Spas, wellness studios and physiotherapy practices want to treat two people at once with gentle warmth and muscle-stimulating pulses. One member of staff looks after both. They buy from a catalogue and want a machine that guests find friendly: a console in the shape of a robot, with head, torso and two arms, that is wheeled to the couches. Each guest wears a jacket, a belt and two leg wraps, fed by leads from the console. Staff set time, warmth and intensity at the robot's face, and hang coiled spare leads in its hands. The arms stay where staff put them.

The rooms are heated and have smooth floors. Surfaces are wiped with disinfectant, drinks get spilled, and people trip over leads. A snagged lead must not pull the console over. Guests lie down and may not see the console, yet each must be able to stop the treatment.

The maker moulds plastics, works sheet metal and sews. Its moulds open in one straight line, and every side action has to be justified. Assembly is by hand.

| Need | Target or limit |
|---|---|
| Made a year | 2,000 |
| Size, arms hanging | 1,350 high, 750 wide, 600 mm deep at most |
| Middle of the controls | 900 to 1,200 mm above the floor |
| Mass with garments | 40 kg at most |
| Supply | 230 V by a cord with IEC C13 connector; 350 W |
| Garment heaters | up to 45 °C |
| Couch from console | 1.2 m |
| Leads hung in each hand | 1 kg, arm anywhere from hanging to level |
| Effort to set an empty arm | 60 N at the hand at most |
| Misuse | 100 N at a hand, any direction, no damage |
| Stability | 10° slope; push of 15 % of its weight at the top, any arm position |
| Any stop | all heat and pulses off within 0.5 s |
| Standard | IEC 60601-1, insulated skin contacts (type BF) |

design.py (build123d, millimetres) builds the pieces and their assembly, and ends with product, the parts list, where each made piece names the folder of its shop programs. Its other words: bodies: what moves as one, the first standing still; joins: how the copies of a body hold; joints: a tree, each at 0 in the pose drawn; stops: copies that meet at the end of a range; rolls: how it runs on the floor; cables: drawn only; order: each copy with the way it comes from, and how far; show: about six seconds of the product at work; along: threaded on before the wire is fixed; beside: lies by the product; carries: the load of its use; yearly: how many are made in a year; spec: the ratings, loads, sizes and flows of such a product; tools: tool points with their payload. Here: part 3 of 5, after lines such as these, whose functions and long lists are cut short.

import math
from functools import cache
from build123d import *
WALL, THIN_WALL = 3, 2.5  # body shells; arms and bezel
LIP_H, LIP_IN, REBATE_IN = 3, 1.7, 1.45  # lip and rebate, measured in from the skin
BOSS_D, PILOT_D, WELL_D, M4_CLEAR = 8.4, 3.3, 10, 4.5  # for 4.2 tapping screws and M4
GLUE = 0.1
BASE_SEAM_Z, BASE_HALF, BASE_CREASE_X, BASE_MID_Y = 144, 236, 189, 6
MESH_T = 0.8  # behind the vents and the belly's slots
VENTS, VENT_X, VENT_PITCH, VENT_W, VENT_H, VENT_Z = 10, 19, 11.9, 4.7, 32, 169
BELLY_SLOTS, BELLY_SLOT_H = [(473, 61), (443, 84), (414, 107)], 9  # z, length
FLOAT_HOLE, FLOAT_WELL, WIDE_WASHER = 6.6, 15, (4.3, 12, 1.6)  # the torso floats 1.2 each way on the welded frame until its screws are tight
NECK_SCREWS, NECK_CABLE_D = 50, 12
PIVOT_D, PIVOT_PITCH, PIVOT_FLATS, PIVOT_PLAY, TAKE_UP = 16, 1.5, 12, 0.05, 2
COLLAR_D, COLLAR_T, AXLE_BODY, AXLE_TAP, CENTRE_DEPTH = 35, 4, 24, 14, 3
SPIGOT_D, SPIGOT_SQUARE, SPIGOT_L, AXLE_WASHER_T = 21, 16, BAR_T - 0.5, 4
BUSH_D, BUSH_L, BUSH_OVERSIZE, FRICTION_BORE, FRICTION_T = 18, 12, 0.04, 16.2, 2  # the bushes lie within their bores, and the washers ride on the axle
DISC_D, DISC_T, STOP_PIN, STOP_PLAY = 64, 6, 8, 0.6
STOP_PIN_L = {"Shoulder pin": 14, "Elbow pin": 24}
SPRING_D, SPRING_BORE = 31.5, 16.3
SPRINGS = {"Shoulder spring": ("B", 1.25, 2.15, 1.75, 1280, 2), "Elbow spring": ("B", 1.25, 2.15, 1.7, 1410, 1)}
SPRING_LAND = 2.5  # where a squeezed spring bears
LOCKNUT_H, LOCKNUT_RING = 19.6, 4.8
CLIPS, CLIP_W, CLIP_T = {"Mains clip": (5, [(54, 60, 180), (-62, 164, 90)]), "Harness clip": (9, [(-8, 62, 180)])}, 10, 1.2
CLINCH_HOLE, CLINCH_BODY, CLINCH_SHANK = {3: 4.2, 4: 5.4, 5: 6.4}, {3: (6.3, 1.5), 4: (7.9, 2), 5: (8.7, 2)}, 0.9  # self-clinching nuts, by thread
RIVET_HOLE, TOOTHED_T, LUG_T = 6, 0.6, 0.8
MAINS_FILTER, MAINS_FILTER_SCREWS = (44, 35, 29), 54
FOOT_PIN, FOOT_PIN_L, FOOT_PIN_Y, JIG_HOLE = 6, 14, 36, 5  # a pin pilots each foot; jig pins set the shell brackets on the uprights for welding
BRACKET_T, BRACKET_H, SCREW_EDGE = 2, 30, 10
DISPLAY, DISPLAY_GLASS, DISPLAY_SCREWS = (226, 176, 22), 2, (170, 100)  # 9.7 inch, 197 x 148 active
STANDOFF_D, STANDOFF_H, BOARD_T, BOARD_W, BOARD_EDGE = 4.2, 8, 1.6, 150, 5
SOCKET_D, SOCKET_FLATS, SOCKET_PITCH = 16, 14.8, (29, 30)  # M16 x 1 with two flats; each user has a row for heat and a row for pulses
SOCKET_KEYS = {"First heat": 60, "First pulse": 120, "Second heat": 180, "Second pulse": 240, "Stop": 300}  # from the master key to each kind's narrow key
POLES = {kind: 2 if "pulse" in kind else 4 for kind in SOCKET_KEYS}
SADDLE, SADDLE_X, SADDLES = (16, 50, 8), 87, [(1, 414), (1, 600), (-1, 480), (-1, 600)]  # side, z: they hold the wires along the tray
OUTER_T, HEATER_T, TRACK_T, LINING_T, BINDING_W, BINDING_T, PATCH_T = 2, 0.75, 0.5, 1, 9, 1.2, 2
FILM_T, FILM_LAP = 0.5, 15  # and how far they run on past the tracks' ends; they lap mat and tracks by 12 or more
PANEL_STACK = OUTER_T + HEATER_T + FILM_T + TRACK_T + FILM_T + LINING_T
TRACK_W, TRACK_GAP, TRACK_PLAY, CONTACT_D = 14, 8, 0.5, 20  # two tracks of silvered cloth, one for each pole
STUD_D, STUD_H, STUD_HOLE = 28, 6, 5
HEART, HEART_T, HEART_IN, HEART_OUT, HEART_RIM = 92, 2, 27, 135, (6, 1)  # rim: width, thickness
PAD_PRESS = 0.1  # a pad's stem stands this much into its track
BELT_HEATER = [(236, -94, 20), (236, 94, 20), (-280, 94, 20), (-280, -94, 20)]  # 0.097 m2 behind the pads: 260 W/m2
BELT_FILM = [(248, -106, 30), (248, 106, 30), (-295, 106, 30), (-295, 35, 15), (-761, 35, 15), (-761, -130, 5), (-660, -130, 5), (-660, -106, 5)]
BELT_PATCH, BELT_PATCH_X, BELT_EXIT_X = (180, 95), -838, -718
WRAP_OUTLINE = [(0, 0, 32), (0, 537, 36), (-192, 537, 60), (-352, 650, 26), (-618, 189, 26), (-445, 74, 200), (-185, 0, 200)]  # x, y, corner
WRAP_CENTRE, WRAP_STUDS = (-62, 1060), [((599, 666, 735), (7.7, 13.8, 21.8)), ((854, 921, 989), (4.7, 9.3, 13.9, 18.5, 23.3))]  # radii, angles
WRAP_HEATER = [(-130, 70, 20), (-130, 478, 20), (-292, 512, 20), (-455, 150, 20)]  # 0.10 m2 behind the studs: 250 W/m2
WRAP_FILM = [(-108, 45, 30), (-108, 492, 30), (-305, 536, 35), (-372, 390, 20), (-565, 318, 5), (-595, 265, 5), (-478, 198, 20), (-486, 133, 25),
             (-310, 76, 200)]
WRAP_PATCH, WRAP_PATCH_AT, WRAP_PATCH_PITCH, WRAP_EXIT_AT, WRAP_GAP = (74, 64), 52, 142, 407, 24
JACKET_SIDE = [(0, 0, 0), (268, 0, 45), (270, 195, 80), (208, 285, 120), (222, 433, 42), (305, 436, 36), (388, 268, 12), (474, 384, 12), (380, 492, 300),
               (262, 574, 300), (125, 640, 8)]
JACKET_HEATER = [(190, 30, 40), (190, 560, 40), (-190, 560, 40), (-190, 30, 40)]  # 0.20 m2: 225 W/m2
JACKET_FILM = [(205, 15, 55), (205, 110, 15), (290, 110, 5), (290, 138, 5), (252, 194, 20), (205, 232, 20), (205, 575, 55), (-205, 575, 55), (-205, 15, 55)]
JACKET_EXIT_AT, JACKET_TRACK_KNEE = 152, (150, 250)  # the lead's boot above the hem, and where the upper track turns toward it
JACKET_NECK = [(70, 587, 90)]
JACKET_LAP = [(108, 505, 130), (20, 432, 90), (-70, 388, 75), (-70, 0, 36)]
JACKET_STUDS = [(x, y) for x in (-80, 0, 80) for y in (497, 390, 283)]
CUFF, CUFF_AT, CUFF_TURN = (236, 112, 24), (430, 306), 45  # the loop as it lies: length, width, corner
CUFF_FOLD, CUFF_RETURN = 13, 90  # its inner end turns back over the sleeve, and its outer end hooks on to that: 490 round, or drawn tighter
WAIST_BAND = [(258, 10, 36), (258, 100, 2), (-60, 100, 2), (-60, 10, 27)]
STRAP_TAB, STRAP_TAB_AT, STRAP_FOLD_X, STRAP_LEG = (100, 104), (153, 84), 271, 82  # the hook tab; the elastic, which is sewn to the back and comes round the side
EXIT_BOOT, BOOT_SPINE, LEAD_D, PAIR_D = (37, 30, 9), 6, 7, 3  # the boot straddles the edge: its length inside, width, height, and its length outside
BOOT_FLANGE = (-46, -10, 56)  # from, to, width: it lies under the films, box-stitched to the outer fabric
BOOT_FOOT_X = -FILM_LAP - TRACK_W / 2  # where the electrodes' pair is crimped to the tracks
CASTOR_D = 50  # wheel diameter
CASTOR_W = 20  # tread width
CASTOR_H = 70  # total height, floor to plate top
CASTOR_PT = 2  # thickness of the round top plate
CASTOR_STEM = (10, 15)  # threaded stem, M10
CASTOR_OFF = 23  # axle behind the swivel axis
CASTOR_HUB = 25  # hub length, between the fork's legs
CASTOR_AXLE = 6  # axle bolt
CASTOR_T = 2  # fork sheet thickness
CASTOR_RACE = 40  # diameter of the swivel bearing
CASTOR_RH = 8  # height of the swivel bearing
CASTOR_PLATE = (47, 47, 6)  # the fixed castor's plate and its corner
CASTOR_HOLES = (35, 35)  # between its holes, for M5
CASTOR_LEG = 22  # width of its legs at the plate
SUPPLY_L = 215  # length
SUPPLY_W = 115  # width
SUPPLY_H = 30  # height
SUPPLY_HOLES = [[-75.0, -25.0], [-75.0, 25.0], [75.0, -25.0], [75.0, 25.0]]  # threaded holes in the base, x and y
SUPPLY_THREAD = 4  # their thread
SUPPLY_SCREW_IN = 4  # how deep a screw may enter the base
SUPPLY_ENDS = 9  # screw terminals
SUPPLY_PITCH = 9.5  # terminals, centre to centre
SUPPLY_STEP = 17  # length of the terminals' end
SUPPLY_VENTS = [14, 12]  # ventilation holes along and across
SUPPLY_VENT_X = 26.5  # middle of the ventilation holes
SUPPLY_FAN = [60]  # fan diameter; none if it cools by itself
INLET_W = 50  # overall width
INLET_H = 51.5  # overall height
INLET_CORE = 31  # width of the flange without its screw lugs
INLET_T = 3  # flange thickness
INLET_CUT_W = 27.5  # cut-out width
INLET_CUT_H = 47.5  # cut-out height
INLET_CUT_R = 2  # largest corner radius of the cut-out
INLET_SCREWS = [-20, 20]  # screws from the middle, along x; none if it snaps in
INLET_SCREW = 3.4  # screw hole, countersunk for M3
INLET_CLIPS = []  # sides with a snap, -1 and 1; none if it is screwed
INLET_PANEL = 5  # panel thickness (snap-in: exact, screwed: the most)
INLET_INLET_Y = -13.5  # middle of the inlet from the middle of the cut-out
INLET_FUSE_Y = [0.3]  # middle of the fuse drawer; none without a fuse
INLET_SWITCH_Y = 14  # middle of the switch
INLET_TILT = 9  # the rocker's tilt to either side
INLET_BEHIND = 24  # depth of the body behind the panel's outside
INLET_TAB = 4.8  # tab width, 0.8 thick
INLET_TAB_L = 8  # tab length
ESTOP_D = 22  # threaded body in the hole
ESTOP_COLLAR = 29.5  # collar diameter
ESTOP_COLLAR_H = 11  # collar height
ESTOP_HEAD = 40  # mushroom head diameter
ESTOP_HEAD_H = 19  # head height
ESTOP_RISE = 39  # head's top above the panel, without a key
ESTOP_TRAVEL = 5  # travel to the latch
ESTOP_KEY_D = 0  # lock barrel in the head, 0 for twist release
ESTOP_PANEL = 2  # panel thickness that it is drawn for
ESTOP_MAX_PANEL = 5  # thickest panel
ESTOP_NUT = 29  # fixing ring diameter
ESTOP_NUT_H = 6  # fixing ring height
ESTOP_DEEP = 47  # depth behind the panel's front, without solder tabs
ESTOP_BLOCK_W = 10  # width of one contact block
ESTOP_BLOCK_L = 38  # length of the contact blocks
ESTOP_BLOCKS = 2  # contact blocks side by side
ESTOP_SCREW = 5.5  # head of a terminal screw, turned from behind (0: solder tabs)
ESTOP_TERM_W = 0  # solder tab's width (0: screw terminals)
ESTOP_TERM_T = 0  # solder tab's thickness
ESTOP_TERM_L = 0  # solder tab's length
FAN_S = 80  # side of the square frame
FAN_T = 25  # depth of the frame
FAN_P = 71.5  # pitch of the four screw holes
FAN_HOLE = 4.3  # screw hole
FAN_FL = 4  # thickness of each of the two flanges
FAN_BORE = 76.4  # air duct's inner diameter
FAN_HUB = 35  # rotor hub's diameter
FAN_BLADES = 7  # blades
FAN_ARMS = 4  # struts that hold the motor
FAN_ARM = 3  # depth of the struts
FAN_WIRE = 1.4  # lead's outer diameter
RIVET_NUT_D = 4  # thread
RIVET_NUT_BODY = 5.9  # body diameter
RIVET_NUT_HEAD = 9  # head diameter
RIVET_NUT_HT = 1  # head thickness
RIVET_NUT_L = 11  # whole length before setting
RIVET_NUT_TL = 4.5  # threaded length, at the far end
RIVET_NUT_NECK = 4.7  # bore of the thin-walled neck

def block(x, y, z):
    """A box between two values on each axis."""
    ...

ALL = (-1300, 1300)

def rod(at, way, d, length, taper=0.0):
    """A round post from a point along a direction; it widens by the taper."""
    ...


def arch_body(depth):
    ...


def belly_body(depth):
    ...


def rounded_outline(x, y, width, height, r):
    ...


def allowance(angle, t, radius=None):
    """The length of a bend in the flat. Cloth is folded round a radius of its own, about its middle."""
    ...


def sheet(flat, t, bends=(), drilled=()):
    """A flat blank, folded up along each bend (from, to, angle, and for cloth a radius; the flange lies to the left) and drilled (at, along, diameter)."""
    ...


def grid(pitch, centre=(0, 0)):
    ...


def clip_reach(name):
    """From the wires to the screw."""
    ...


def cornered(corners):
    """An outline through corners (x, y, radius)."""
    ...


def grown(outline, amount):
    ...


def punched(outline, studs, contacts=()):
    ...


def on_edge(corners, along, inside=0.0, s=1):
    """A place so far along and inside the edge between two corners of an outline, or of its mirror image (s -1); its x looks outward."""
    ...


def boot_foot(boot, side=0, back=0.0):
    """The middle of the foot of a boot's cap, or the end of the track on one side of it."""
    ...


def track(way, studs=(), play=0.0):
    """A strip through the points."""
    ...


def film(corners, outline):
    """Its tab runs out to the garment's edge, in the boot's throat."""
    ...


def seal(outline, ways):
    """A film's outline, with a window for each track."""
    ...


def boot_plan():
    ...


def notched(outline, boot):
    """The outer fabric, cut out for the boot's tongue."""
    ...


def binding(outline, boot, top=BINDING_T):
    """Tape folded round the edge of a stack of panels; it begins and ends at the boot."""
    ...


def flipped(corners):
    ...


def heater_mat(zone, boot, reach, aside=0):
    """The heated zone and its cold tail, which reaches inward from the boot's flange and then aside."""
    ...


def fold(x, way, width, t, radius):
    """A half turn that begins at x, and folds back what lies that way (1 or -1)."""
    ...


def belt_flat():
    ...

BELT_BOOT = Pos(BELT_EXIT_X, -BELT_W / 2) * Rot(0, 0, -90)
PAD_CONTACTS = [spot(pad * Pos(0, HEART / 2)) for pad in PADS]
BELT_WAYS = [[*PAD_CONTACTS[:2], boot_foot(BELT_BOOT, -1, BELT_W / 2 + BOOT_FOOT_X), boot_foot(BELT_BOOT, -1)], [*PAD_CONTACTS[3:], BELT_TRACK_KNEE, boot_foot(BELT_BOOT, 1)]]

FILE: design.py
BELT_HOLES = [], [*PAD_CONTACTS, boot_foot(BELT_BOOT)]


def belt_outer_flat():
    return notched(belt_flat(), BELT_BOOT)


def make_belt_outer():
    return sheet(belt_outer_flat(), OUTER_T)


def belt_lining_flat():
    return punched(belt_flat(), *BELT_HOLES)


def make_belt_lining():
    return sheet(belt_lining_flat(), LINING_T)


def belt_left_track_flat():
    return track(BELT_WAYS[0])


def make_belt_left_track():
    return sheet(belt_left_track_flat(), TRACK_T)


def belt_right_track_flat():
    return track(BELT_WAYS[1])


def make_belt_right_track():
    return sheet(belt_right_track_flat(), TRACK_T)

def belt_mat():
    return heater_mat(BELT_HEATER, BELT_BOOT, 90, 480)


def make_belt_heater():
    return sheet(belt_mat(), HEATER_T)


def belt_barrier_flat():
    return film(BELT_FILM, belt_flat())


def make_belt_barrier():
    return sheet(belt_barrier_flat(), FILM_T)


def belt_seal_flat():
    return seal(belt_barrier_flat(), BELT_WAYS)


def make_belt_seal():
    return sheet(belt_seal_flat(), TRACK_T)


def belt_cover_flat():
    return punched(belt_barrier_flat(), *BELT_HOLES)


def make_belt_cover():
    return sheet(belt_cover_flat(), FILM_T)


def make_belt_binding():
    return binding(belt_flat(), BELT_BOOT)


def heart(size):
    """Its tip is at the origin, and it opens along y."""
    half = [(0.56 * size, 0.86 * size, 0.24 * size), (0.22 * size, 1.05 * size, 0.19 * size)]
    return cornered([(0, -2, 3), *half, (0, 0.89 * size, 3), *flipped(half[::-1])])


def make_heart_pad():
    """Its rim is sewn to the lining. Its stem, moulded in one with it, passes lining and cover and is stitched to the track with silver thread."""
    wide, thin = HEART_RIM
    with BuildPart() as pad:
        extrude(heart(HEART), thin)
        extrude(Pos(0, 1.3 * wide) * heart(HEART - 2.2 * wide), HEART_T)
        add(rod((0, HEART / 2, 0), (0, 0, -1), CONTACT_D, LINING_T + FILM_T + PAD_PRESS, -5))
    return pad.part


# ---- Leg wrap, drawn as the left one; the right one is cut on the same die from the fabric's other face
def wrap_studs(group):
    """In the order in which their track winds through them, toward the lead."""
    radii, angles = WRAP_STUDS[group]
    return [(WRAP_CENTRE[0] - r * math.sin(math.radians(a)), WRAP_CENTRE[1] - r * math.cos(math.radians(a)))
            for k, r in enumerate(radii[::1 - 2 * group]) for a in angles[::(-1) ** k]]


WRAP_SLANT = WRAP_OUTLINE[3:5]  # the edge that carries the patches and the boot
WRAP_BOOT = on_edge(WRAP_SLANT, WRAP_EXIT_AT)
WRAP_WAYS = [[*wrap_studs(0), boot_foot(WRAP_BOOT, -1)], [*wrap_studs(1), boot_foot(WRAP_BOOT, 1, CONTACT_D), boot_foot(WRAP_BOOT, 1)]]
WRAP_HOLES = wrap_studs(0) + wrap_studs(1), [boot_foot(WRAP_BOOT)]


@cache
def wrap_flat():
    return cornered(WRAP_OUTLINE)


def wrap_outer_flat():
    return notched(wrap_flat(), WRAP_BOOT)


def make_wrap_outer():
    return sheet(wrap_outer_flat(), OUTER_T)


def wrap_lining_flat():
    return punched(wrap_flat(), *WRAP_HOLES)


def make_wrap_lining():
    return sheet(wrap_lining_flat(), LINING_T)


def wrap_track_flat(group):
    return track(WRAP_WAYS[group], wrap_studs(group))


def make_wrap_upper_track():
    return sheet(wrap_track_flat(0), TRACK_T)


def make_wrap_lower_track():
    return sheet(wrap_track_flat(1), TRACK_T)


def wrap_mat():
    return heater_mat(WRAP_HEATER, WRAP_BOOT, 144)


def make_wrap_heater():
    return sheet(wrap_mat(), HEATER_T)


def wrap_barrier_flat():
    return film(WRAP_FILM, wrap_flat())


def make_wrap_barrier():
    return sheet(wrap_barrier_flat(), FILM_T)


def wrap_seal_flat():
    return seal(wrap_barrier_flat(), WRAP_WAYS)


def make_wrap_seal():
    return sheet(wrap_seal_flat(), TRACK_T)


def wrap_cover_flat():
    return punched(wrap_barrier_flat(), *WRAP_HOLES)


def make_wrap_cover():
    return sheet(wrap_cover_flat(), FILM_T)


def make_left_wrap_binding():
    return binding(wrap_flat(), WRAP_BOOT)


def make_right_wrap_binding():
    return make_left_wrap_binding().mirror(Plane.YZ)


# ---- Jacket, drawn about the middle of its hem; both fronts are cut on one die. Fronts and back are sewn together along the top of the shoulders only.
# Sides and underarms are open: each sleeve is a flap, 190 wide when spread, that its cuff holds on the arm, and elastic straps close the sides.
JACKET_BOOT = on_edge(JACKET_SIDE[1:3], JACKET_EXIT_AT)
JACKET_HOLES = JACKET_STUDS, [boot_foot(JACKET_BOOT)]


@cache
def jacket_flat():
    right = JACKET_SIDE[1:] + JACKET_NECK
    return cornered(right + flipped(right[::-1]))


def jacket_back_flat():
    return notched(jacket_flat(), JACKET_BOOT)


def make_jacket_back():
    return sheet(jacket_back_flat(), OUTER_T)


def jacket_lining_flat():
    return punched(jacket_flat(), *JACKET_HOLES)


def make_jacket_lining():
    return sheet(jacket_lining_flat(), LINING_T)


def jacket_ways():
    """The top row is one pole and the rows below it the other: the current runs along the back, not across the chest."""
    (left, *_, right), (top, middle, low) = sorted({x for x, _ in JACKET_STUDS}), sorted({y for _, y in JACKET_STUDS}, reverse=True)
    upper, lower = (boot_foot(JACKET_BOOT, side) for side in (1, -1))
    return [[(left, top), (JACKET_TRACK_KNEE[0], top), JACKET_TRACK_KNEE, upper], [(right, middle), (left, middle), (left, low), (right, low), (right, lower[1]), lower]]


def jacket_track_flat(pole):
    way = jacket_ways()[pole]
    return track(way, [at for at in JACKET_STUDS if at[1] in {y for _, y in way}])


def make_jacket_upper_track():
    return sheet(jacket_track_flat(0), TRACK_T)


def make_jacket_lower_track():
    return sheet(jacket_track_flat(1), TRACK_T)


def jacket_mat():
    return heater_mat(JACKET_HEATER, JACKET_BOOT, 55)


def make_jacket_heater():
    return sheet(jacket_mat(), HEATER_T)


def jacket_barrier_flat():
    return film(JACKET_FILM, jacket_flat())


def make_jacket_barrier():
    return sheet(jacket_barrier_flat(), FILM_T)


def jacket_seal_flat():
    return seal(jacket_barrier_flat(), jacket_ways())


def make_jacket_seal():
    return sheet(jacket_seal_flat(), TRACK_T)


def jacket_cover_flat():
    return punched(jacket_barrier_flat(), *JACKET_HOLES)


def make_jacket_cover():
    return sheet(jacket_cover_flat(), FILM_T)


FRONT_LIFT = OUTER_T + PATCH_T  # the left front laps over the right one, and hooks on to it
JACKET_Z = BINDING_T + OUTER_T  # it lies in its cuffs
RIGHT_FRONT_Z = PANEL_STACK + EXIT_BOOT[2] + 0.5


def shoulder_seam(s, height):
    """The room of the seam along the top of the left (-1) or the right shoulder and sleeve."""
    top, reach = [(s * x, y) for x, y, _ in JACKET_SIDE[-4:]], 2 * BINDING_W
    with BuildPart() as zone:
        with BuildSketch():
            Polygon(*[*((x + s * reach, y + reach) for x, y in top), *((x - s * reach, y - reach) for x, y in top[::-1])][::s], align=None)
        extrude(amount=height)
    return zone.part


def make_jacket_binding():
    with BuildPart() as tape:
        add(binding(jacket_flat(), JACKET_BOOT))
        for s, z in ((1, RIGHT_FRONT_Z), (-1, RIGHT_FRONT_Z + FRONT_LIFT)):
            add(binding(jacket_flat(), JACKET_BOOT, z - PANEL_STACK) & shoulder_seam(s, z))
    return tape.part


@cache
def jacket_front_flat():
    return cornered(JACKET_SIDE[1:] + JACKET_LAP)


def make_jacket_front():
    return sheet(jacket_front_flat(), OUTER_T)


def edging(outline):
    """Tape along the edge of a single panel."""
    with BuildPart() as tape:
        extrude(outline, BINDING_T, dir=(0, 0, 1))
        extrude(grown(outline, -BINDING_W), BINDING_T, dir=(0, 0, 1), mode=Mode.SUBTRACT)
    return tape.part


def make_front_binding():
    return edging(jacket_front_flat()).cut(shoulder_seam(1, BINDING_T))


def cuff_ends(over):
    """Where each fold of a layer that lies so far over the cuff's inside begins, its way, its radius, and the length that it turns back."""
    wide_fold = CUFF_FOLD + (OUTER_T + PATCH_T) / 2
    return [(CUFF[0] / 2 - CUFF_FOLD - OUTER_T, 1, CUFF_FOLD + over, CUFF_RETURN),
            (wide_fold + OUTER_T - CUFF[0] / 2, -1, wide_fold + over, CUFF[0] - wide_fold - OUTER_T)]


def cuff_folds(t=OUTER_T, over=0):
    return [fold(x, way, CUFF[1], t, radius) for x, way, radius, _ in cuff_ends(over)]


def cuff_flat(t=OUTER_T, over=0):
    right, left = (x + way * (allowance(180, t, radius) + back) for x, way, radius, back in cuff_ends(over))
    return rounded_outline((left + right) / 2, 0, right - left, *CUFF[1:])


def make_cuff():
    return sheet(cuff_flat(), OUTER_T, cuff_folds())


def make_cuff_binding():
    outline = cuff_flat(BINDING_T, OUTER_T)
    return sheet(Face(outline.outer_wire(), [grown(outline, -BINDING_W).outer_wire()]), BINDING_T, cuff_folds(BINDING_T, OUTER_T))


def patch_flat(size):
    return rounded_outline(0, 0, *size, 3)


def waist_band_flat():
    return cornered(WAIST_BAND)


def make_waist_band():
    return sheet(waist_band_flat(), BINDING_T)


def strap_fold(side):
    """The left strap turns wider, since the left front lies over the right one."""
    return fold(0, 1, STRAP_TAB[1], PATCH_T, (RIGHT_FRONT_Z + FRONT_LIFT * (side == "left") + OUTER_T + BINDING_T + PATCH_T) / 2)


def waist_strap_flat():
    turn = allowance(180, PATCH_T, strap_fold("left")[-1])
    return rounded_outline(turn / 2, 0, 2 * STRAP_LEG + turn, STRAP_TAB[1], 3)


def make_left_waist_strap():
    return sheet(waist_strap_flat(), PATCH_T, [strap_fold("left")])


def make_right_waist_strap():
    return sheet(waist_strap_flat(), PATCH_T, [strap_fold("right")])


def make_strap_tab():
    return sheet(patch_flat(STRAP_TAB), PATCH_T)


def make_belt_patch():
    return sheet(patch_flat(BELT_PATCH), PATCH_T)


def make_wrap_patch():
    return sheet(patch_flat(WRAP_PATCH), PATCH_T)


def make_stud():
    """Its rivet passes lining, cover and track; the flat cap behind them is not drawn"""
    foot = -LINING_T - FILM_T - TRACK_T
    with BuildPart() as stud:
        with BuildSketch(Plane.XZ):
            with BuildLine():
                Polyline((0, STUD_H), (0, foot), (STUD_HOLE / 2, foot), (STUD_HOLE / 2, 0), (STUD_D / 2, 0), (STUD_D / 2, 1))
                TangentArc((0, STUD_H), (STUD_D / 2, 1), tangent=(1, 0))
            make_face()
        revolve(axis=Axis.Z)
    return stud.part


def boot_body():
    """Boot and cap as one; the garment's edge lies at x = 0, and its lining's face at z = 0."""
    with BuildPart() as body:
        extrude(Pos(0, 0, -PANEL_STACK) * boot_plan(), PANEL_STACK + EXIT_BOOT[2])
        fillet(body.edges().group_by(Axis.Z)[-1], 3)
    return body.part


def make_lead_boot():
    """Moulded on the lead, which leaves along x. The cores part in its spine, outside the garment: those of heater and thermistor, 1.3 thick, run side by
    side in its tongue, under the barrier, to the mat's tail; the electrodes' sheathed pair runs into the cap. The cores are not drawn"""
    start, end, wide = BOOT_FLANGE
    with BuildPart() as boot:
        add(boot_body())
        add(block((start, 0), ALL, (OUTER_T + HEATER_T - PANEL_STACK, EXIT_BOOT[2])), mode=Mode.SUBTRACT)
        extrude(Pos(0, 0, OUTER_T - PANEL_STACK) * rounded_outline((start + end) / 2, 0, end - start, wide, 8), HEATER_T)
    return boot.part


def make_boot_cap():
    with BuildPart() as cap:
        add(boot_body() & block((BOOT_FLANGE[0], 0), ALL, (0, EXIT_BOOT[2])))
        add(rod((BOOT_FOOT_X, 0, 0), (0, 0, -1), CONTACT_D, LINING_T + FILM_T))
    return cap.part


# ======== Standard and bought parts
SCREW_HEADS = {3: (5.6, 2.4), 4: (7.6, 2.2), 4.2: (8, 3.4), 4.8: (9.1, 3.9), 5: (9.5, 2.75), 6: (10.5, 3.3), 8: (14, 4.4)}  # diameter, height


def screw(d, length):
    head, high = SCREW_HEADS[d]
    tip = 0.8 * d if d in (4.2, 4.8) else 0.12 * d
    with BuildPart() as piece:
        with BuildSketch(Plane.XZ):
            with BuildLine():
                Polyline((0.3 * head, high), (0, high), (0, -length), (max(d / 2 - tip, 0.4), -length), (d / 2, tip - length), (d / 2, 0), (head / 2, 0), (head / 2, 0.2 * high))
                RadiusArc((head / 2, 0.2 * high), (0.3 * head, high), -1.2 * high)
            make_face()
        revolve(axis=Axis.Z)
        with BuildSketch(Plane.XY.offset(high)):
            RegularPolygon(0.31 * d, 6, major_radius=False)
        extrude(amount=-0.6 * high, mode=Mode.SUBTRACT)
    return piece.part


def make_tapping_screw():
    return screw(4.2, 13)


def make_shoulder_screw():
    return screw(4.2, 32)


def make_forearm_screw():
    return screw(4.8, 32)


def make_screw_m3x6():
    return screw(3, 6)


def make_screw_m4x6():
    return screw(4, 6)


def make_screw_m4x8():
    return screw(4, 8)


def make_screw_m4x10():
    return screw(4, 10)


def make_screw_m4x12():
    return screw(4, 12)


def make_screw_m4x16():
    return screw(4, 16)


def make_screw_m5x10():
    return screw(5, 10)


def make_screw_m5x12():
    return screw(5, 12)


def make_screw_m6x12():
    return screw(6, 12)


def make_screw_m8x16():
    return screw(8, 16)


def make_inlet_screw():
    with BuildPart() as piece:
        with BuildSketch(Plane.XZ):
            Polygon((0, -8), (1.5, -8), (1.5, -1.86), (3.36, 0), (0, 0), align=None)
        revolve(axis=Axis.Z)
    return piece.part


def ring(bore, outside, height):
    with BuildPart() as piece:
        with BuildSketch():
            Circle(outside / 2)
            Circle(bore / 2, mode=Mode.SUBTRACT)
        extrude(amount=height)
    return piece.part


def nut(d, flats, height, collar=0):
    with BuildPart() as piece:
        with BuildSketch():
            RegularPolygon(flats / 2, 6, major_radius=False)
        extrude(amount=height - collar)
        Cylinder(flats / 2 - 0.7, height, align=(Align.CENTER, Align.CENTER, Align.MIN))
        Hole(d / 2)
    return piece.part


def make_nut_m4():
    return nut(4, 7, 5, 1.8)


def make_castor_nut():
    """With a serrated flange, whose teeth are not drawn"""
    with BuildPart() as piece:
        add([nut(CASTOR_STEM[0], 15, 10), ring(CASTOR_STEM[0], 21.8, 1.5)])
    return piece.part


def make_wide_washer():
    return ring(*WIDE_WASHER)


def make_clip(name):
    """A P-clip, drawn shut. It lies on z = 0, the wires run along y, and its screw stands toward +x."""
    r, reach = CLIPS[name][0] / 2 + CLIP_T, clip_reach(name)
    with BuildPart() as clip:
        with BuildSketch(Plane.XZ):
            Rectangle(reach + CLIP_W / 2, 2 * CLIP_T, align=(Align.MIN, Align.MIN))
            with Locations((0, r)):
                Circle(r)
                Circle(r - CLIP_T, mode=Mode.SUBTRACT)
        extrude(amount=CLIP_W / 2, both=True)
        with Locations((reach, 0)):
            Hole(M4_CLEAR / 2)
    return clip.part


def clinch_nut(d):
    """Its body stands on the sheet at z = 0."""
    with BuildPart() as piece:
        add([rod((0, 0, 0), (0, 0, 1), *CLINCH_BODY[d]), rod((0, 0, 0), (0, 0, -1), CLINCH_HOLE[d], CLINCH_SHANK)])
        Hole(d / 2)
    return piece.part


def make_clinch_nut_m3():
    return clinch_nut(3)


def make_clinch_nut_m4():
    return clinch_nut(4)


def make_clinch_nut_m5():
    return clinch_nut(5)


def make_rivet_nut_nut():
    with BuildPart() as nut:
        Cylinder(RIVET_NUT_HEAD / 2, RIVET_NUT_HT, align=(Align.CENTER, Align.CENTER, Align.MIN))
        Cylinder(RIVET_NUT_BODY / 2, RIVET_NUT_L - RIVET_NUT_HT, align=(Align.CENTER, Align.CENTER, Align.MAX))
        chamfer(nut.faces().sort_by(Axis.Z)[0].edges(), 0.4)
        with Locations((0, 0, (RIVET_NUT_HT - RIVET_NUT_L) / 2 - 0.3)):
            with PolarLocations(RIVET_NUT_BODY / 2, 24):  # straight knurl
                Box(0.3, 0.06 * RIVET_NUT_BODY, RIVET_NUT_L - RIVET_NUT_HT - 0.6, mode=Mode.SUBTRACT)
        Cylinder(RIVET_NUT_D / 2, 3 * RIVET_NUT_L, mode=Mode.SUBTRACT)
        with Locations((0, 0, RIVET_NUT_HT - RIVET_NUT_L + RIVET_NUT_TL)):  # the neck that folds
            Cylinder(RIVET_NUT_NECK / 2, RIVET_NUT_L, align=(Align.CENTER, Align.CENTER, Align.MIN), mode=Mode.SUBTRACT)
    return nut.part


def make_earth_stud():
    with BuildPart() as stud:
        add(rod((0, 0, 0), (0, 0, 1), 4, 10))
    return stud.part


def make_toothed_washer_m4():
    return ring(4.3, 8, TOOTHED_T)  # drawn pressed flat


def make_toothed_washer_m6():
    return ring(6.4, 11, TOOTHED_T)


def make_wire_saddle():
    """Its foot sticks to the tray at z = 0, and the wires run along y."""
    wide, high, long = SADDLE
    with BuildPart() as saddle:
        with BuildSketch(Plane.XZ):
            with Locations((0, high / 2)):
                RectangleRounded(wide, high, 2)
                RectangleRounded(wide - 3, high - 3, 1, mode=Mode.SUBTRACT)
        extrude(amount=long / 2, both=True)
        add(block((-wide / 2, wide / 2), (-wide / 2, wide / 2), (0, 1.5)))
    return saddle.part


def make_locknut():
    return nut(PIVOT_D, 24, LOCKNUT_H, LOCKNUT_RING)


def make_axle_washer():
    return ring(8.4, 23, AXLE_WASHER_T)


def make_pivot_bush():
    return ring(PIVOT_D, BUSH_D + BUSH_OVERSIZE, BUSH_L)


def make_friction_washer():
    return ring(FRICTION_BORE, COLLAR_D, FRICTION_T)


def make_standoff():
    return ring(3, STANDOFF_D, STANDOFF_H)


def make_cable_bush():
    """Its flange seats at z = 0; it is split, and its barb springs out under the sheet."""
    with BuildPart() as bush:
        add([rod((0, 0, 0), (0, 0, 1), NECK_CABLE_D + 4, 1.5), rod((0, 0, 0), (0, 0, -1), NECK_CABLE_D - 0.3, 12),
             rod((0, 0, -BRACKET_T - 0.1), (0, 0, -1), NECK_CABLE_D + 0.8, 2.6, -12)])
        Hole(NECK_CABLE_D / 2 - 1.1)
        add([block((-0.8, 0.8), ALL, (-13, 0)), block(ALL, (-0.8, 0.8), (-13, 0))], mode=Mode.SUBTRACT)
    return bush.part


def spring_pin(d, length, wall):
    """Slotted, and drawn as its hole closes it."""
    with BuildPart() as pin:
        add(ring(d - 2 * wall, d, length))
        chamfer(pin.edges().filter_by(GeomType.CIRCLE).filter_by(lambda e: e.length > 3 * d), d / 10)
        add(block((0, d), (-0.5, 0.5), (0, length)), mode=Mode.SUBTRACT)
    return pin.part


def make_stop_pin(name):
    return spring_pin(STOP_PIN, STOP_PIN_L[name], 1.5)


def make_foot_pin():
    return spring_pin(FOOT_PIN, FOOT_PIN_L, 1.2)


def disc_spring(name):
    """Drawn as the locknut squeezes it, bearing on a land at each rim."""
    _, t, _, fitted, *_ = SPRINGS[name]
    with BuildPart() as disc:
        with BuildSketch(Plane.XZ):
            Polygon((SPRING_D / 2 - SPRING_LAND, 0), (SPRING_D / 2, 0), (SPRING_D / 2, t), (SPRING_BORE / 2 + SPRING_LAND, fitted),
                    (SPRING_BORE / 2, fitted), (SPRING_BORE / 2, fitted - t), align=None)
        revolve(axis=Axis.Z)
    return disc.part


def make_shoulder_spring():
    return disc_spring("Shoulder spring")


def make_elbow_spring():
    return disc_spring("Elbow spring")


def make_display_case():
    """Its back is at z = 0."""
    with BuildPart() as case:
        with BuildSketch():
            RectangleRounded(*DISPLAY[:2], 5)
        extrude(amount=DISPLAY[2] - DISPLAY_GLASS)
        add([rod((x, y, 0), (0, 0, 1), 4, 7) for x, y in grid(DISPLAY_SCREWS)], mode=Mode.SUBTRACT)
        add(block((-9, 9), (-26, -18), (-7, 0)))  # keyed socket for power and serial data
    return case.part


def make_display_glass():
    with BuildPart() as glass:
        with BuildSketch(Plane.XY.offset(DISPLAY[2] - DISPLAY_GLASS)):
            RectangleRounded(*DISPLAY[:2], 5)
        extrude(amount=DISPLAY_GLASS)
    return glass.part


def make_mains_filter():
    long, wide, high = MAINS_FILTER
    with BuildPart() as can:
        with BuildSketch():
            RectangleRounded(long, wide, 3)
        extrude(amount=high)
        with BuildSketch():
            SlotCenterToCenter(MAINS_FILTER_SCREWS, 12)
            with GridLocations(MAINS_FILTER_SCREWS, 0, 2, 1):
                Circle(M4_CLEAR / 2, mode=Mode.SUBTRACT)
        extrude(amount=1)
        with Locations((0, 0, high - 8)):
            with GridLocations(0, 22, 1, 2):
                Box(long + 18, 0.8, 6.3)  # line and neutral tabs at both ends
    return can.part


def make_earth_lug():
    with BuildPart() as lug:
        add(ring(4.3, 8.5, LUG_T))
        add(block((3, 9), (-2, 2), (0, LUG_T)))
        add(rod((8, 0, 2.4), (1, 0, 0), 4.8, 10))
    return lug.part


def make_mains_connector():
    """IEC 60320 C13, drawn as it sits in the inlet."""
    with BuildPart() as body:
        with BuildSketch(Plane.XY.offset(INLET_T)):
            Polygon((-12.3, -8.3), (12.3, -8.3), (12.3, 3.3), (7.3, 8.3), (-7.3, 8.3), (-12.3, 3.3), align=None)
            with Locations((-7, -2), (7, -2), (0, 2)):
                Rectangle(1.96, 4, mode=Mode.SUBTRACT)  # its contacts grip the pins
        extrude(amount=-16)
        with BuildSketch(Plane.XY.offset(INLET_T)):
            RectangleRounded(27, 18, 3)
        extrude(amount=32, taper=2)
        add(rod((0, 0, INLET_T + 32), (0, 0, 1), 11, 16, -4))
    return body.part


def make_mains_plug():
    """CEE 7/7, lying on the floor; the cord leaves along x."""
    with BuildPart() as plug:
        add([rod((0, 0, 0), (1, 0, 0), 37, 18), rod((18, 0, 0), (1, 0, 0), 30, 34, -16), *(rod((0, s * 9.5, 0), (-1, 0, 0), 4.8, 19) for s in (-1, 1))])
    return plug.part


SOCKET_BORE, SOCKET_FLOOR, SOCKET_FRONT, SOCKET_BEHIND, SOCKET_NUT_T, PLUG_L, PLUG_PLAY = 12, 1, 11.5, 12, 2, 40, 0.1
KEY_WIDTHS, KEY_H = (3, 1.6), 0.7  # master and narrow key, and how far they stand beyond the bore
INSERT_D, SHROUD_BORE, PIN_D, PIN_L, PIN_CIRCLE = 8.2, 9.2, 1.3, 6, 4.6
LATCH_W, LATCH_SLIT, LATCH_BEAD, LATCH_Z = 3, 0.6, 0.4, 3  # two fingers of the plug's shroud, each with a bead that is ramped both ways


def keys(kind, play=0.0):
    """The master key enters only its own slot, so a plug goes in one way round, and only where its narrow key finds a slot too."""
    return [Rot(0, 0, turn) * block((-width / 2 - play, width / 2 + play), (SHROUD_BORE / 2 + KEY_H, SOCKET_BORE / 2 + KEY_H + play), (SOCKET_FLOOR, SOCKET_FRONT))
            for turn, width in zip((0, SOCKET_KEYS[kind]), KEY_WIDTHS)]


def latch_ring(play=0.0):
    crest = SOCKET_BORE / 2 + LATCH_BEAD + play
    with BuildPart() as bead:
        with BuildSketch(Plane.XZ):
            Polygon((crest - 1, LATCH_Z - 1.7), (crest, LATCH_Z), (crest - 1, LATCH_Z + 1), align=None)
        revolve(axis=Axis.Z)
    return bead.part


def make_socket(kind):
    """Its flange seats on the panel's back at z = 0, and its flats lie in the panel's hole. Its contacts are drawn as holes"""
    with BuildPart() as socket:
        add(rod((0, 0, -7.5), (0, 0, 1), SOCKET_D, 7.5 + SOCKET_FRONT))
        add([block((s * SOCKET_FLATS / 2, s * SOCKET_D), ALL, (0, SOCKET_FRONT)) for s in (-1, 1)], mode=Mode.SUBTRACT)
        add([rod((0, 0, 0), (0, 0, -1), 19, 2.5), rod((0, 0, 0), (0, 0, -1), 9, SOCKET_BEHIND)])
        add([Pos(0, 0, SOCKET_FLOOR) * ring(INSERT_D, SOCKET_BORE, SOCKET_FRONT), latch_ring(PLUG_PLAY / 2), *keys(kind, PLUG_PLAY)], mode=Mode.SUBTRACT)
        with BuildSketch(Plane.XY.offset(SOCKET_FRONT)):
            with PolarLocations(PIN_CIRCLE / 2, POLES[kind]):
                Circle(PIN_D / 2)
        extrude(amount=-PIN_L - 1, mode=Mode.SUBTRACT)
    return socket.part


def make_socket_nut():
    return nut(SOCKET_D, 18, SOCKET_NUT_T)


def make_plug(kind):
    with BuildPart() as plug:
        add(Pos(0, 0, SOCKET_FLOOR) * ring(SHROUD_BORE, SOCKET_BORE - 2 * PLUG_PLAY, SOCKET_FRONT - SOCKET_FLOOR))
        add([*keys(kind), *(latch_ring() & block((0, s * SOCKET_D), (-LATCH_W / 2, LATCH_W / 2), ALL) for s in (-1, 1))])
        add([block(ALL, (s * LATCH_W / 2, s * (LATCH_W / 2 + LATCH_SLIT)), ALL) for s in (-1, 1)], mode=Mode.SUBTRACT)
        add([rod((0, 0, SOCKET_FRONT), (0, 0, 1), 17, 18), rod((0, 0, SOCKET_FRONT), (0, 0, 1), 11, PLUG_L - SOCKET_FRONT)])
        with BuildSketch(Plane.XY.offset(SOCKET_FRONT)):
            with PolarLocations(PIN_CIRCLE / 2, POLES[kind]):
                Circle(PIN_D / 2)
        extrude(amount=-PIN_L)
    return plug.part


HAND_STOP, HAND_STOP_HEAD = (30, 95), (28, 10, 6)  # the grip; the mushroom's diameter and height, and the length of its stem


def make_hand_stop():
    """Lying on the floor; the lead leaves along x. Its mushroom is drawn in one with the grip"""
    head, high, stem = HAND_STOP_HEAD
    with BuildPart() as grip:
        add([rod((0, 0, 0), (1, 0, 0), *HAND_STOP), rod((-stem, 0, 0), (-1, 0, 0), head, high)])
        fillet(grip.edges().filter_by(GeomType.CIRCLE), 4)
        add(rod((0, 0, 0), (-1, 0, 0), head / 2, stem))
    return grip.part


def make_vent_mesh():
    half = VENT_X + VENTS * VENT_PITCH
    with BuildPart() as mesh:
        add(arch_body(WALL + GLUE / 2) & block((-half, half), (-300, -150), (BASE_SEAM_Z + LIP_H + 2, VENT_Z + VENT_H / 2 + 6)))
        add(arch_body(WALL + MESH_T), mode=Mode.SUBTRACT)
    return mesh.part


def make_speaker_cloth():
    (top, _), *_, (bottom, length) = BELLY_SLOTS
    with BuildPart() as cloth:
        add(belly_body(WALL + GLUE) & block((-length / 2 - 3, length / 2 + 3), (-200, -50), (bottom - BELLY_SLOT_H, top + BELLY_SLOT_H)))
        add(belly_body(WALL + GLUE + MESH_T), mode=Mode.SUBTRACT)
    return cloth.part


def make_castor_plate():
    with BuildPart() as plate:
        with Locations((0, 0, -CASTOR_PT / 2)):
            Cylinder(CASTOR_RACE / 2, CASTOR_PT)
        add(rod((0, 0, 0), (0, 0, 1), *CASTOR_STEM))
        with Locations((0, 0, -CASTOR_PT)):  # upper ball race
            Cone(0.36 * CASTOR_RACE, 0.46 * CASTOR_RACE, 0.45 * CASTOR_RH, rotation=(180, 0, 0), align=(Align.CENTER, Align.CENTER, Align.MIN))
        floor = CASTOR_PT + CASTOR_RH + CASTOR_T
        with Locations((0, 0, -floor / 2 - 0.2)):  # king pin, riveted under the fork
            Cylinder(CASTOR_AXLE / 2 + 1, floor + 0.4 - CASTOR_PT)
        with Locations((0, 0, -floor - 0.2)):
            Cone(0.8 * CASTOR_AXLE + 1, 0.6 * CASTOR_AXLE, 0.3 * CASTOR_AXLE, rotation=(180, 0, 0), align=(Align.CENTER, Align.CENTER, Align.MIN))
    return plate.part


def make_braked_castor_fork():
    top, axle = -CASTOR_PT - CASTOR_RH, CASTOR_D / 2 - CASTOR_H
    with BuildPart() as fork:
        with BuildSketch(Plane.YZ):  # bent sheet: a crown and two legs
            with Locations((0, top - CASTOR_H)):
                RectangleRounded(CASTOR_HUB + 2 * CASTOR_T, 2 * CASTOR_H, 2.5 * CASTOR_T)
                RectangleRounded(CASTOR_HUB, 2 * CASTOR_H - 2 * CASTOR_T, 1.5 * CASTOR_T, mode=Mode.SUBTRACT)
        extrude(amount=2 * CASTOR_D, both=True)
        with BuildSketch(Plane.XZ):  # outline from the side
            with Locations((-CASTOR_OFF, axle)):
                Circle(1.3 * CASTOR_AXLE)
            with Locations((0, top - CASTOR_RH / 2)):
                Rectangle(CASTOR_RACE, CASTOR_RH)
            with Locations((-CASTOR_OFF - 0.2 * CASTOR_D, axle + 0.49 * CASTOR_D + 6)):
                Circle(5)
            make_hull()
        extrude(amount=CASTOR_D, both=True, mode=Mode.INTERSECT)
        with Locations((-CASTOR_RACE / 2 - CASTOR_D, 0, top)):  # the crown is open above the pedal
            Box(2 * CASTOR_D, CASTOR_HUB, 6 * CASTOR_T, mode=Mode.SUBTRACT)
        with Locations((0, 0, top)):  # lower ball race
            Cone(CASTOR_RACE / 2, 0.46 * CASTOR_RACE, 0.5 * CASTOR_RH, align=(Align.CENTER, Align.CENTER, Align.MIN))
        with Locations((0, 0, top)):
            Cylinder(CASTOR_AXLE / 2 + 1.1, 3 * CASTOR_RH, mode=Mode.SUBTRACT)
        with Locations(Location((-CASTOR_OFF, 0, axle), (90, 0, 0))):
            Cylinder(CASTOR_AXLE / 2, CASTOR_HUB + 2 * CASTOR_T + 1.6 * CASTOR_AXLE)
        for side in (-1, 1):  # bolt head and nut
            with BuildSketch(Plane((-CASTOR_OFF, side * (CASTOR_HUB / 2 + CASTOR_T), axle), (1, 0, 0), (0, side, 0))):
                RegularPolygon(0.8 * CASTOR_AXLE, 6, major_radius=False)
            extrude(amount=0.65 * CASTOR_AXLE)
        with Locations(Location((-CASTOR_OFF - 0.2 * CASTOR_D, 0, axle + 0.49 * CASTOR_D + 6), (90, 0, 0))):
            Cylinder(2.5, CASTOR_HUB + 2 * CASTOR_T + 2)  # the pedal's rivet
    return fork.part

def make_castor_wheel():
    with BuildPart() as wheel:
        with Locations(Location((-CASTOR_OFF, 0, CASTOR_D / 2 - CASTOR_H), (90, 0, 0))):
            Cylinder(CASTOR_D / 2, CASTOR_W)
        fillet(wheel.edges().filter_by(GeomType.CIRCLE), 0.16 * CASTOR_W)
        for side in (-1, 1):
            with Locations(Location((-CASTOR_OFF, side * CASTOR_W / 2, CASTOR_D / 2 - CASTOR_H), (90, 0, 0))):
                Cylinder(0.38 * CASTOR_D, 0.06 * CASTOR_W, mode=Mode.SUBTRACT)  # the rim lies in from the tread
                Cylinder(0.33 * CASTOR_D, 0.6 * CASTOR_W, mode=Mode.SUBTRACT)
        with Locations(Location((-CASTOR_OFF, 0, CASTOR_D / 2 - CASTOR_H), (90, 0, 0))):
            Cylinder(0.9 * CASTOR_AXLE + 2, CASTOR_HUB - 0.4)
            Cylinder(CASTOR_AXLE / 2 + 0.1, 2 * CASTOR_HUB, mode=Mode.SUBTRACT)
    return wheel.part


def make_castor_pedal():
    x, z = -CASTOR_OFF - 0.2 * CASTOR_D, 0.99 * CASTOR_D - CASTOR_H + 6  # its rivet in the fork
    tip = -CASTOR_OFF - CASTOR_D / 2 - 22.7
    with BuildPart() as pedal:
        with BuildSketch(Plane.XZ):
            with Locations((x, z)):
                Circle(4)
            with Locations((x - 0.18 * CASTOR_D, z - 2)):
                Circle(1.3)
            make_hull()
        extrude(amount=CASTOR_HUB / 2 - 0.4, both=True)
        with BuildSketch(Plane.XZ):  # tread plate for the foot
            with Locations((x - 0.18 * CASTOR_D, z - 2), (tip, z - 0.1 * CASTOR_D)):
                Circle(1.3)
            make_hull()
        extrude(amount=CASTOR_HUB / 2 - 0.4, both=True)
        with Locations(Location((x, 0, z), (90, 0, 0))):
            Cylinder(2.6, 2 * CASTOR_HUB, mode=Mode.SUBTRACT)
    return pedal.part


def make_fixed_castor_bracket():
    axle = CASTOR_D / 2 - CASTOR_H
    with BuildPart() as bracket:
        with BuildSketch():
            RectangleRounded(*CASTOR_PLATE)
            with GridLocations(*CASTOR_HOLES, 2, 2):
                Circle(5.5 / 2, mode=Mode.SUBTRACT)
        extrude(amount=-CASTOR_PT)
        with BuildSketch(Plane.XZ.offset(CASTOR_HUB / 2), Plane.XZ.offset(-CASTOR_HUB / 2 - CASTOR_T)):  # two legs
            with Locations((0, axle)):
                Circle(CASTOR_LEG / 2)
                Rectangle(CASTOR_LEG, -axle - CASTOR_PT, align=(Align.CENTER, Align.MIN))
        extrude(amount=CASTOR_T)
        with Locations(Location((0, 0, axle), (90, 0, 0))):
            Cylinder(CASTOR_AXLE / 2, CASTOR_HUB + 2 * CASTOR_T + 1.6 * CASTOR_AXLE)
        for side in (-1, 1):  # bolt head and nut
            with BuildSketch(Plane((0, side * (CASTOR_HUB / 2 + CASTOR_T), axle), (1, 0, 0), (0, side, 0))):
                RegularPolygon(0.8 * CASTOR_AXLE, 6, major_radius=False)
            extrude(amount=0.65 * CASTOR_AXLE)
    return bracket.part


def make_power_supply():
    edge = SUPPLY_L / 2 - SUPPLY_STEP  # the cover ends here, the terminals begin
    side = -SUPPLY_W / 2 + 3 + SUPPLY_ENDS * SUPPLY_PITCH / 2  # middle of the terminals
    low = Align.CENTER, Align.CENTER, Align.MIN
    with BuildPart() as supply:
        with Locations((-SUPPLY_STEP / 2, 0, 0)):
            Box(SUPPLY_L - SUPPLY_STEP, SUPPLY_W, SUPPLY_H, align=low)
        Box(SUPPLY_L, SUPPLY_W, 1.5, align=low)
        with Locations((edge + SUPPLY_STEP / 2 - 1, side, 0)):
            Box(SUPPLY_STEP - 2, SUPPLY_ENDS * SUPPLY_PITCH + 1.5, SUPPLY_H - 13, align=low)
        with Locations(*[(edge + SUPPLY_STEP / 2 - 1, side + (k - SUPPLY_ENDS / 2) * SUPPLY_PITCH, 0) for k in range(SUPPLY_ENDS + 1)]):
            Box(SUPPLY_STEP - 2, 1.5, SUPPLY_H - 5, align=low)
        with Locations(*[(edge + SUPPLY_STEP / 2, side + (k + 0.5 - SUPPLY_ENDS / 2) * SUPPLY_PITCH, SUPPLY_H - 13) for k in range(SUPPLY_ENDS)]):
            Cylinder(SUPPLY_PITCH * 0.35, 2.5, align=low)  # terminal screws
        with Locations(*[(edge + SUPPLY_STEP / 2, side + (k + 0.5 - SUPPLY_ENDS / 2) * SUPPLY_PITCH, SUPPLY_H - 10.5) for k in range(SUPPLY_ENDS)]):
            Box(SUPPLY_PITCH * 0.6, 1, 1.6, mode=Mode.SUBTRACT)
        with Locations(Location((edge, SUPPLY_W / 2 - 5, SUPPLY_H / 2), (0, 90, 0))):
            Cylinder(2.5, 4, align=low)  # trims the output voltage
        with Locations((SUPPLY_VENT_X, 0, SUPPLY_H)):
            with GridLocations(8, 8, *SUPPLY_VENTS):
                Cylinder(2.5, 2, mode=Mode.SUBTRACT)
        for fan in SUPPLY_FAN:
            with BuildSketch(Plane.XY.offset(SUPPLY_H)):
                with Locations((-SUPPLY_L / 2 + fan / 2 + 8, 0)):
                    for r in (1, 0.78, 0.56):
                        Circle(r * fan / 2)
                        Circle(r * fan / 2 - 4, mode=Mode.SUBTRACT)
                    Rectangle(fan, 3, mode=Mode.SUBTRACT)
                    Rectangle(3, fan, mode=Mode.SUBTRACT)
            extrude(amount=-1, mode=Mode.SUBTRACT)
        with Locations(*[(x, y, 0) for x, y in SUPPLY_HOLES]):
            Cylinder(SUPPLY_THREAD / 2, SUPPLY_SCREW_IN, align=low, mode=Mode.SUBTRACT)
    return supply.part


def make_supply_terminal_cover():
    edge = SUPPLY_L / 2 - SUPPLY_STEP
    with BuildPart() as cover:
        with Locations((edge + 0.3, -SUPPLY_W / 2 + 3 + SUPPLY_ENDS * SUPPLY_PITCH / 2, SUPPLY_H - 0.5)):
            Box(SUPPLY_STEP - 0.3, SUPPLY_ENDS * SUPPLY_PITCH + 1.5, 1.2, align=(Align.MIN, Align.CENTER, Align.MAX))
        with Locations((SUPPLY_L / 2, -SUPPLY_W / 2 + 3 + SUPPLY_ENDS * SUPPLY_PITCH / 2, SUPPLY_H - 0.5)):
            Box(1.2, SUPPLY_ENDS * SUPPLY_PITCH + 1.5, 7, align=(Align.MAX, Align.CENTER, Align.MAX))
    return cover.part


def make_mains_inlet():
    floor = INLET_T - 16.5  # the pins stand on it
    with BuildPart() as inlet:
        with BuildSketch():
            RectangleRounded(INLET_CORE, INLET_H, 2)
            for x in INLET_SCREWS:
                with Locations((x, 0)):
                    Circle(INLET_W / 2 - abs(x))
            make_hull()
        extrude(amount=INLET_T)
        with BuildSketch():
            RectangleRounded(INLET_CUT_W - 0.4, INLET_CUT_H - 0.4, INLET_CUT_R + 0.3)
        extrude(amount=-INLET_BEHIND)
        with BuildSketch(Plane.XY.offset(INLET_T)):
            with Locations((0, INLET_INLET_Y)):
                Polygon((-12.3, -8.3), (12.3, -8.3), (12.3, 3.3), (7.3, 8.3), (-7.3, 8.3), (-12.3, 3.3), align=None)
        extrude(amount=-16.5, mode=Mode.SUBTRACT)
        with Locations((-7, INLET_INLET_Y - 2, floor - 0.5), (7, INLET_INLET_Y - 2, floor - 0.5), (0, INLET_INLET_Y + 2, floor - 0.5)):
            Box(2, 4, 15.5, align=(Align.CENTER, Align.CENTER, Align.MIN))
        with Locations((-7, INLET_INLET_Y - 2, -INLET_BEHIND), (7, INLET_INLET_Y - 2, -INLET_BEHIND), (0, INLET_INLET_Y + 2, -INLET_BEHIND), *[(x, INLET_SWITCH_Y + y, -INLET_BEHIND) for x in (-4, 4) for y in (-3.5, 3.5)]):
            Box(0.8, INLET_TAB, 2 * INLET_TAB_L)
        with Locations((0, INLET_SWITCH_Y, INLET_T)):
            Box(19.2, 13, 18, mode=Mode.SUBTRACT)  # the rocker's well
        for x in INLET_SCREWS:
            with Locations((x, 0, INLET_T)):
                CounterSinkHole(INLET_SCREW / 2, 3.36, counter_sink_angle=90)
        for side in INLET_CLIPS:  # snaps that spring out behind the panel
            with BuildSketch(Plane.XZ):
                Polygon((side * (INLET_CUT_W / 2 - 0.5), -INLET_PANEL - 0.1), (side * (INLET_CUT_W / 2 + 1), -INLET_PANEL - 0.1), (side * (INLET_CUT_W / 2 - 0.5), -INLET_PANEL - 7), align=None)
            extrude(amount=4, both=True)
        for y in INLET_FUSE_Y:
            with BuildSketch(Plane.XY.offset(INLET_T)):
                with Locations((0, y)):
                    Rectangle(24, 8)
                    Rectangle(23, 7, mode=Mode.SUBTRACT)
                with Locations((0, y - 3)):
                    Rectangle(7, 2)  # notch to pull the drawer out
            extrude(amount=-1.5, mode=Mode.SUBTRACT)
    return inlet.part


def make_mains_rocker():
    with BuildPart() as rocker:
        with BuildSketch(Plane.XZ):
            Polygon((-8.8, 3.2), (0, 1.8), (8.8, 3.2), (8.2, -3), (-8.2, -3), align=None)
        extrude(amount=6.3, both=True)
    return rocker.part.moved(Location((0, INLET_SWITCH_Y, INLET_T - 1), (0, -INLET_TILT, 0)))


def make_estop_body():
    with BuildPart() as body:
        Cylinder(ESTOP_COLLAR / 2, ESTOP_COLLAR_H, align=(Align.CENTER, Align.CENTER, Align.MIN))
        fillet(body.edges().group_by(Axis.Z)[-1], 1.2)
        Cylinder(ESTOP_D / 2, ESTOP_MAX_PANEL + ESTOP_NUT_H + 2, rotation=(180, 0, 0), align=(Align.CENTER, Align.CENTER, Align.MIN))
        with Locations((0, 0, ESTOP_COLLAR_H)):
            Cylinder(0.41 * ESTOP_D + 0.15, 2 * ESTOP_TRAVEL + 2, mode=Mode.SUBTRACT)  # the head's stem slides here
    return body.part


def make_estop_head():
    with BuildPart() as head:
        with Locations((0, 0, ESTOP_RISE - ESTOP_HEAD_H / 2)):
            Cylinder(ESTOP_HEAD / 2, ESTOP_HEAD_H)
        fillet(head.edges().group_by(Axis.Z)[-1], 0.5 * ESTOP_HEAD_H)
        fillet(head.edges().group_by(Axis.Z)[0], 1.5)
        with Locations((0, 0, ESTOP_COLLAR_H - 0.8)):
            Cylinder(0.41 * ESTOP_D, ESTOP_RISE - ESTOP_COLLAR_H - 2, align=(Align.CENTER, Align.CENTER, Align.MIN))
        if ESTOP_KEY_D:
            with Locations((0, 0, ESTOP_RISE - 1)):
                Cylinder(ESTOP_KEY_D / 2, 5, align=(Align.CENTER, Align.CENTER, Align.MIN))
            with Locations((0, 0, ESTOP_RISE + 4)):
                Box(2, 0.55 * ESTOP_KEY_D, 6, mode=Mode.SUBTRACT)  # keyway
        else:
            with BuildSketch(Plane.XY.offset(ESTOP_RISE)):  # arrows that show the way to turn
                for a in (0, 120, 240):
                    SlotArc(CenterArc((0, 0), 0.19 * ESTOP_HEAD, a, 60), 0.035 * ESTOP_HEAD)
                    with Locations(Location((0.19 * ESTOP_HEAD * math.cos(math.radians(a)), 0.19 * ESTOP_HEAD * math.sin(math.radians(a)), 0), (0, 0, a + 30))):
                        RegularPolygon(0.07 * ESTOP_HEAD, 3)
            extrude(amount=-0.7, mode=Mode.SUBTRACT)
    return head.part


def make_estop_nut():
    with BuildPart() as nut:
        with Locations((0, 0, -ESTOP_PANEL - ESTOP_NUT_H / 2)):
            Cylinder(ESTOP_NUT / 2, ESTOP_NUT_H)
            with PolarLocations(ESTOP_NUT / 2, 12):
                Cylinder(0.05 * ESTOP_NUT, ESTOP_NUT_H, mode=Mode.SUBTRACT)
            Cylinder(ESTOP_D / 2, ESTOP_NUT_H, mode=Mode.SUBTRACT)
    return nut.part


def make_estop_contacts():
    top = -ESTOP_MAX_PANEL - ESTOP_NUT_H - 2
    with BuildPart() as contacts:
        with Locations((0, 0, top - 3)):
            Box(ESTOP_COLLAR, ESTOP_COLLAR, 6)  # coupling on the body's end
        fillet(contacts.edges().filter_by(Axis.Z), 2)
        with Locations((0, 0, (top - 6 - ESTOP_DEEP) / 2)):
            with GridLocations(ESTOP_BLOCK_W, 0, ESTOP_BLOCKS, 1):
                Box(ESTOP_BLOCK_W - 0.3, ESTOP_BLOCK_L, ESTOP_DEEP + top - 6)
        if ESTOP_SCREW:
            with GridLocations(ESTOP_BLOCK_W, ESTOP_BLOCK_L, ESTOP_BLOCKS, 2):
                with Locations((0, 0, 8 - ESTOP_DEEP)):
                    Box(4.5, 12, 4.5, mode=Mode.SUBTRACT)  # the wire goes in at the block's end
            with GridLocations(ESTOP_BLOCK_W, ESTOP_BLOCK_L - 10, ESTOP_BLOCKS, 2):
                with Locations((0, 0, -ESTOP_DEEP)):
                    Cylinder(ESTOP_SCREW / 2 + 0.5, 6, mode=Mode.SUBTRACT)
                with Locations((0, 0, 2.2 - ESTOP_DEEP)):
                    Cylinder(ESTOP_SCREW / 2, 2.4)  # terminal screw, sunk
                with Locations((0, 0, 1 - ESTOP_DEEP)):
                    Box(ESTOP_SCREW, 1, 1.6, mode=Mode.SUBTRACT)
        else:
            with Locations((0, 0, -ESTOP_DEEP - ESTOP_TERM_L / 2)):
                with GridLocations(ESTOP_BLOCK_W, ESTOP_BLOCK_L - 1.6 * ESTOP_TERM_W, ESTOP_BLOCKS, 2):
                    Box(ESTOP_TERM_W, ESTOP_TERM_T, ESTOP_TERM_L)
    return contacts.part


def make_fan_frame():
    with BuildPart() as frame:
        with BuildSketch(Plane.XY, Plane.XY.offset(FAN_T - FAN_FL)):
            RectangleRounded(FAN_S, FAN_S, (FAN_S - FAN_P) * 0.42)
        extrude(amount=FAN_FL)
        with Locations((0, 0, FAN_T / 2)):
            Cylinder(FAN_S / 2 - 0.2, FAN_T)
            Cylinder(FAN_BORE / 2, FAN_T, mode=Mode.SUBTRACT)
        with Locations((0, 0, FAN_ARM / 2)):
            Cylinder(FAN_HUB / 2, FAN_ARM)  # motor's base, with the circuit board inside
        reach = (FAN_BORE + 1 - FAN_HUB) / 2 + 1
        for k in range(FAN_ARMS):
            with Locations(Location((0, 0, 0), (0, 0, 360 / FAN_ARMS * k - 90)) * Location((FAN_HUB / 2 - 1 + reach / 2, 0, FAN_ARM / 2))):
                Box(reach, 2 * FAN_WIRE + 1.4, FAN_ARM)
        with Locations(*[(x, y, FAN_T / 2) for x in (-FAN_P / 2, FAN_P / 2) for y in (-FAN_P / 2, FAN_P / 2)]):
            Cylinder(FAN_HOLE / 2, FAN_T, mode=Mode.SUBTRACT)
        with Locations((0, -FAN_HUB / 2 + 1 - FAN_S / 2, FAN_WIRE / 2)):
            Box(2 * FAN_WIRE + 0.1, FAN_S, FAN_WIRE + 0.1, mode=Mode.SUBTRACT)  # the leads' channel, out through the flange
    return frame.part


def make_fan_rotor():
    low, high = FAN_ARM + 0.4, FAN_T - 0.5
    tall, tip = high - low - 0.8, FAN_BORE / 2 - 0.012 * FAN_S - 0.1
    with BuildPart() as blade:
        for r, lean in ((FAN_HUB / 2 - 0.6, 48), (tip + 2, 28)):
            c, s = math.cos(math.radians(lean)), math.sin(math.radians(lean))
            half = tall / s / 2 * 0.94
            with BuildSketch(Plane((r, 0, (low + high) / 2), (0, c, s), (1, 0, 0))):
                with BuildLine():
                    ThreePointArc((-half, 0), (0, half * 0.14 + 0.5 + FAN_S / 150), (half, 0))
                    ThreePointArc((half, 0), (0, half * 0.14), (-half, 0))
                make_face()
        loft()
        with Locations((0, 0, (low + high) / 2)):
            Cylinder(tip, high - low, mode=Mode.INTERSECT)
    with BuildPart() as rotor:
        with Locations((0, 0, (low + high) / 2)):
            Cylinder(FAN_HUB / 2, high - low)
        fillet(rotor.edges().group_by(Axis.Z)[-1], FAN_HUB * 0.04)
        for k in range(FAN_BLADES):
            add(blade.part.rotate(Axis.Z, 360 / FAN_BLADES * k))
    return rotor.part


def make_fan_leads():
    start, end = -FAN_HUB / 2 + 0.9, -FAN_S / 2 - 12  # the first 12 mm of about 300
    with BuildPart() as leads:
        with Locations(*[Location((x, (start + end) / 2, FAN_WIRE / 2), (90, 0, 0)) for x in (-FAN_WIRE / 2, FAN_WIRE / 2)]):
            Cylinder(FAN_WIRE / 2 - 0.02, start - end)
    return leads.part
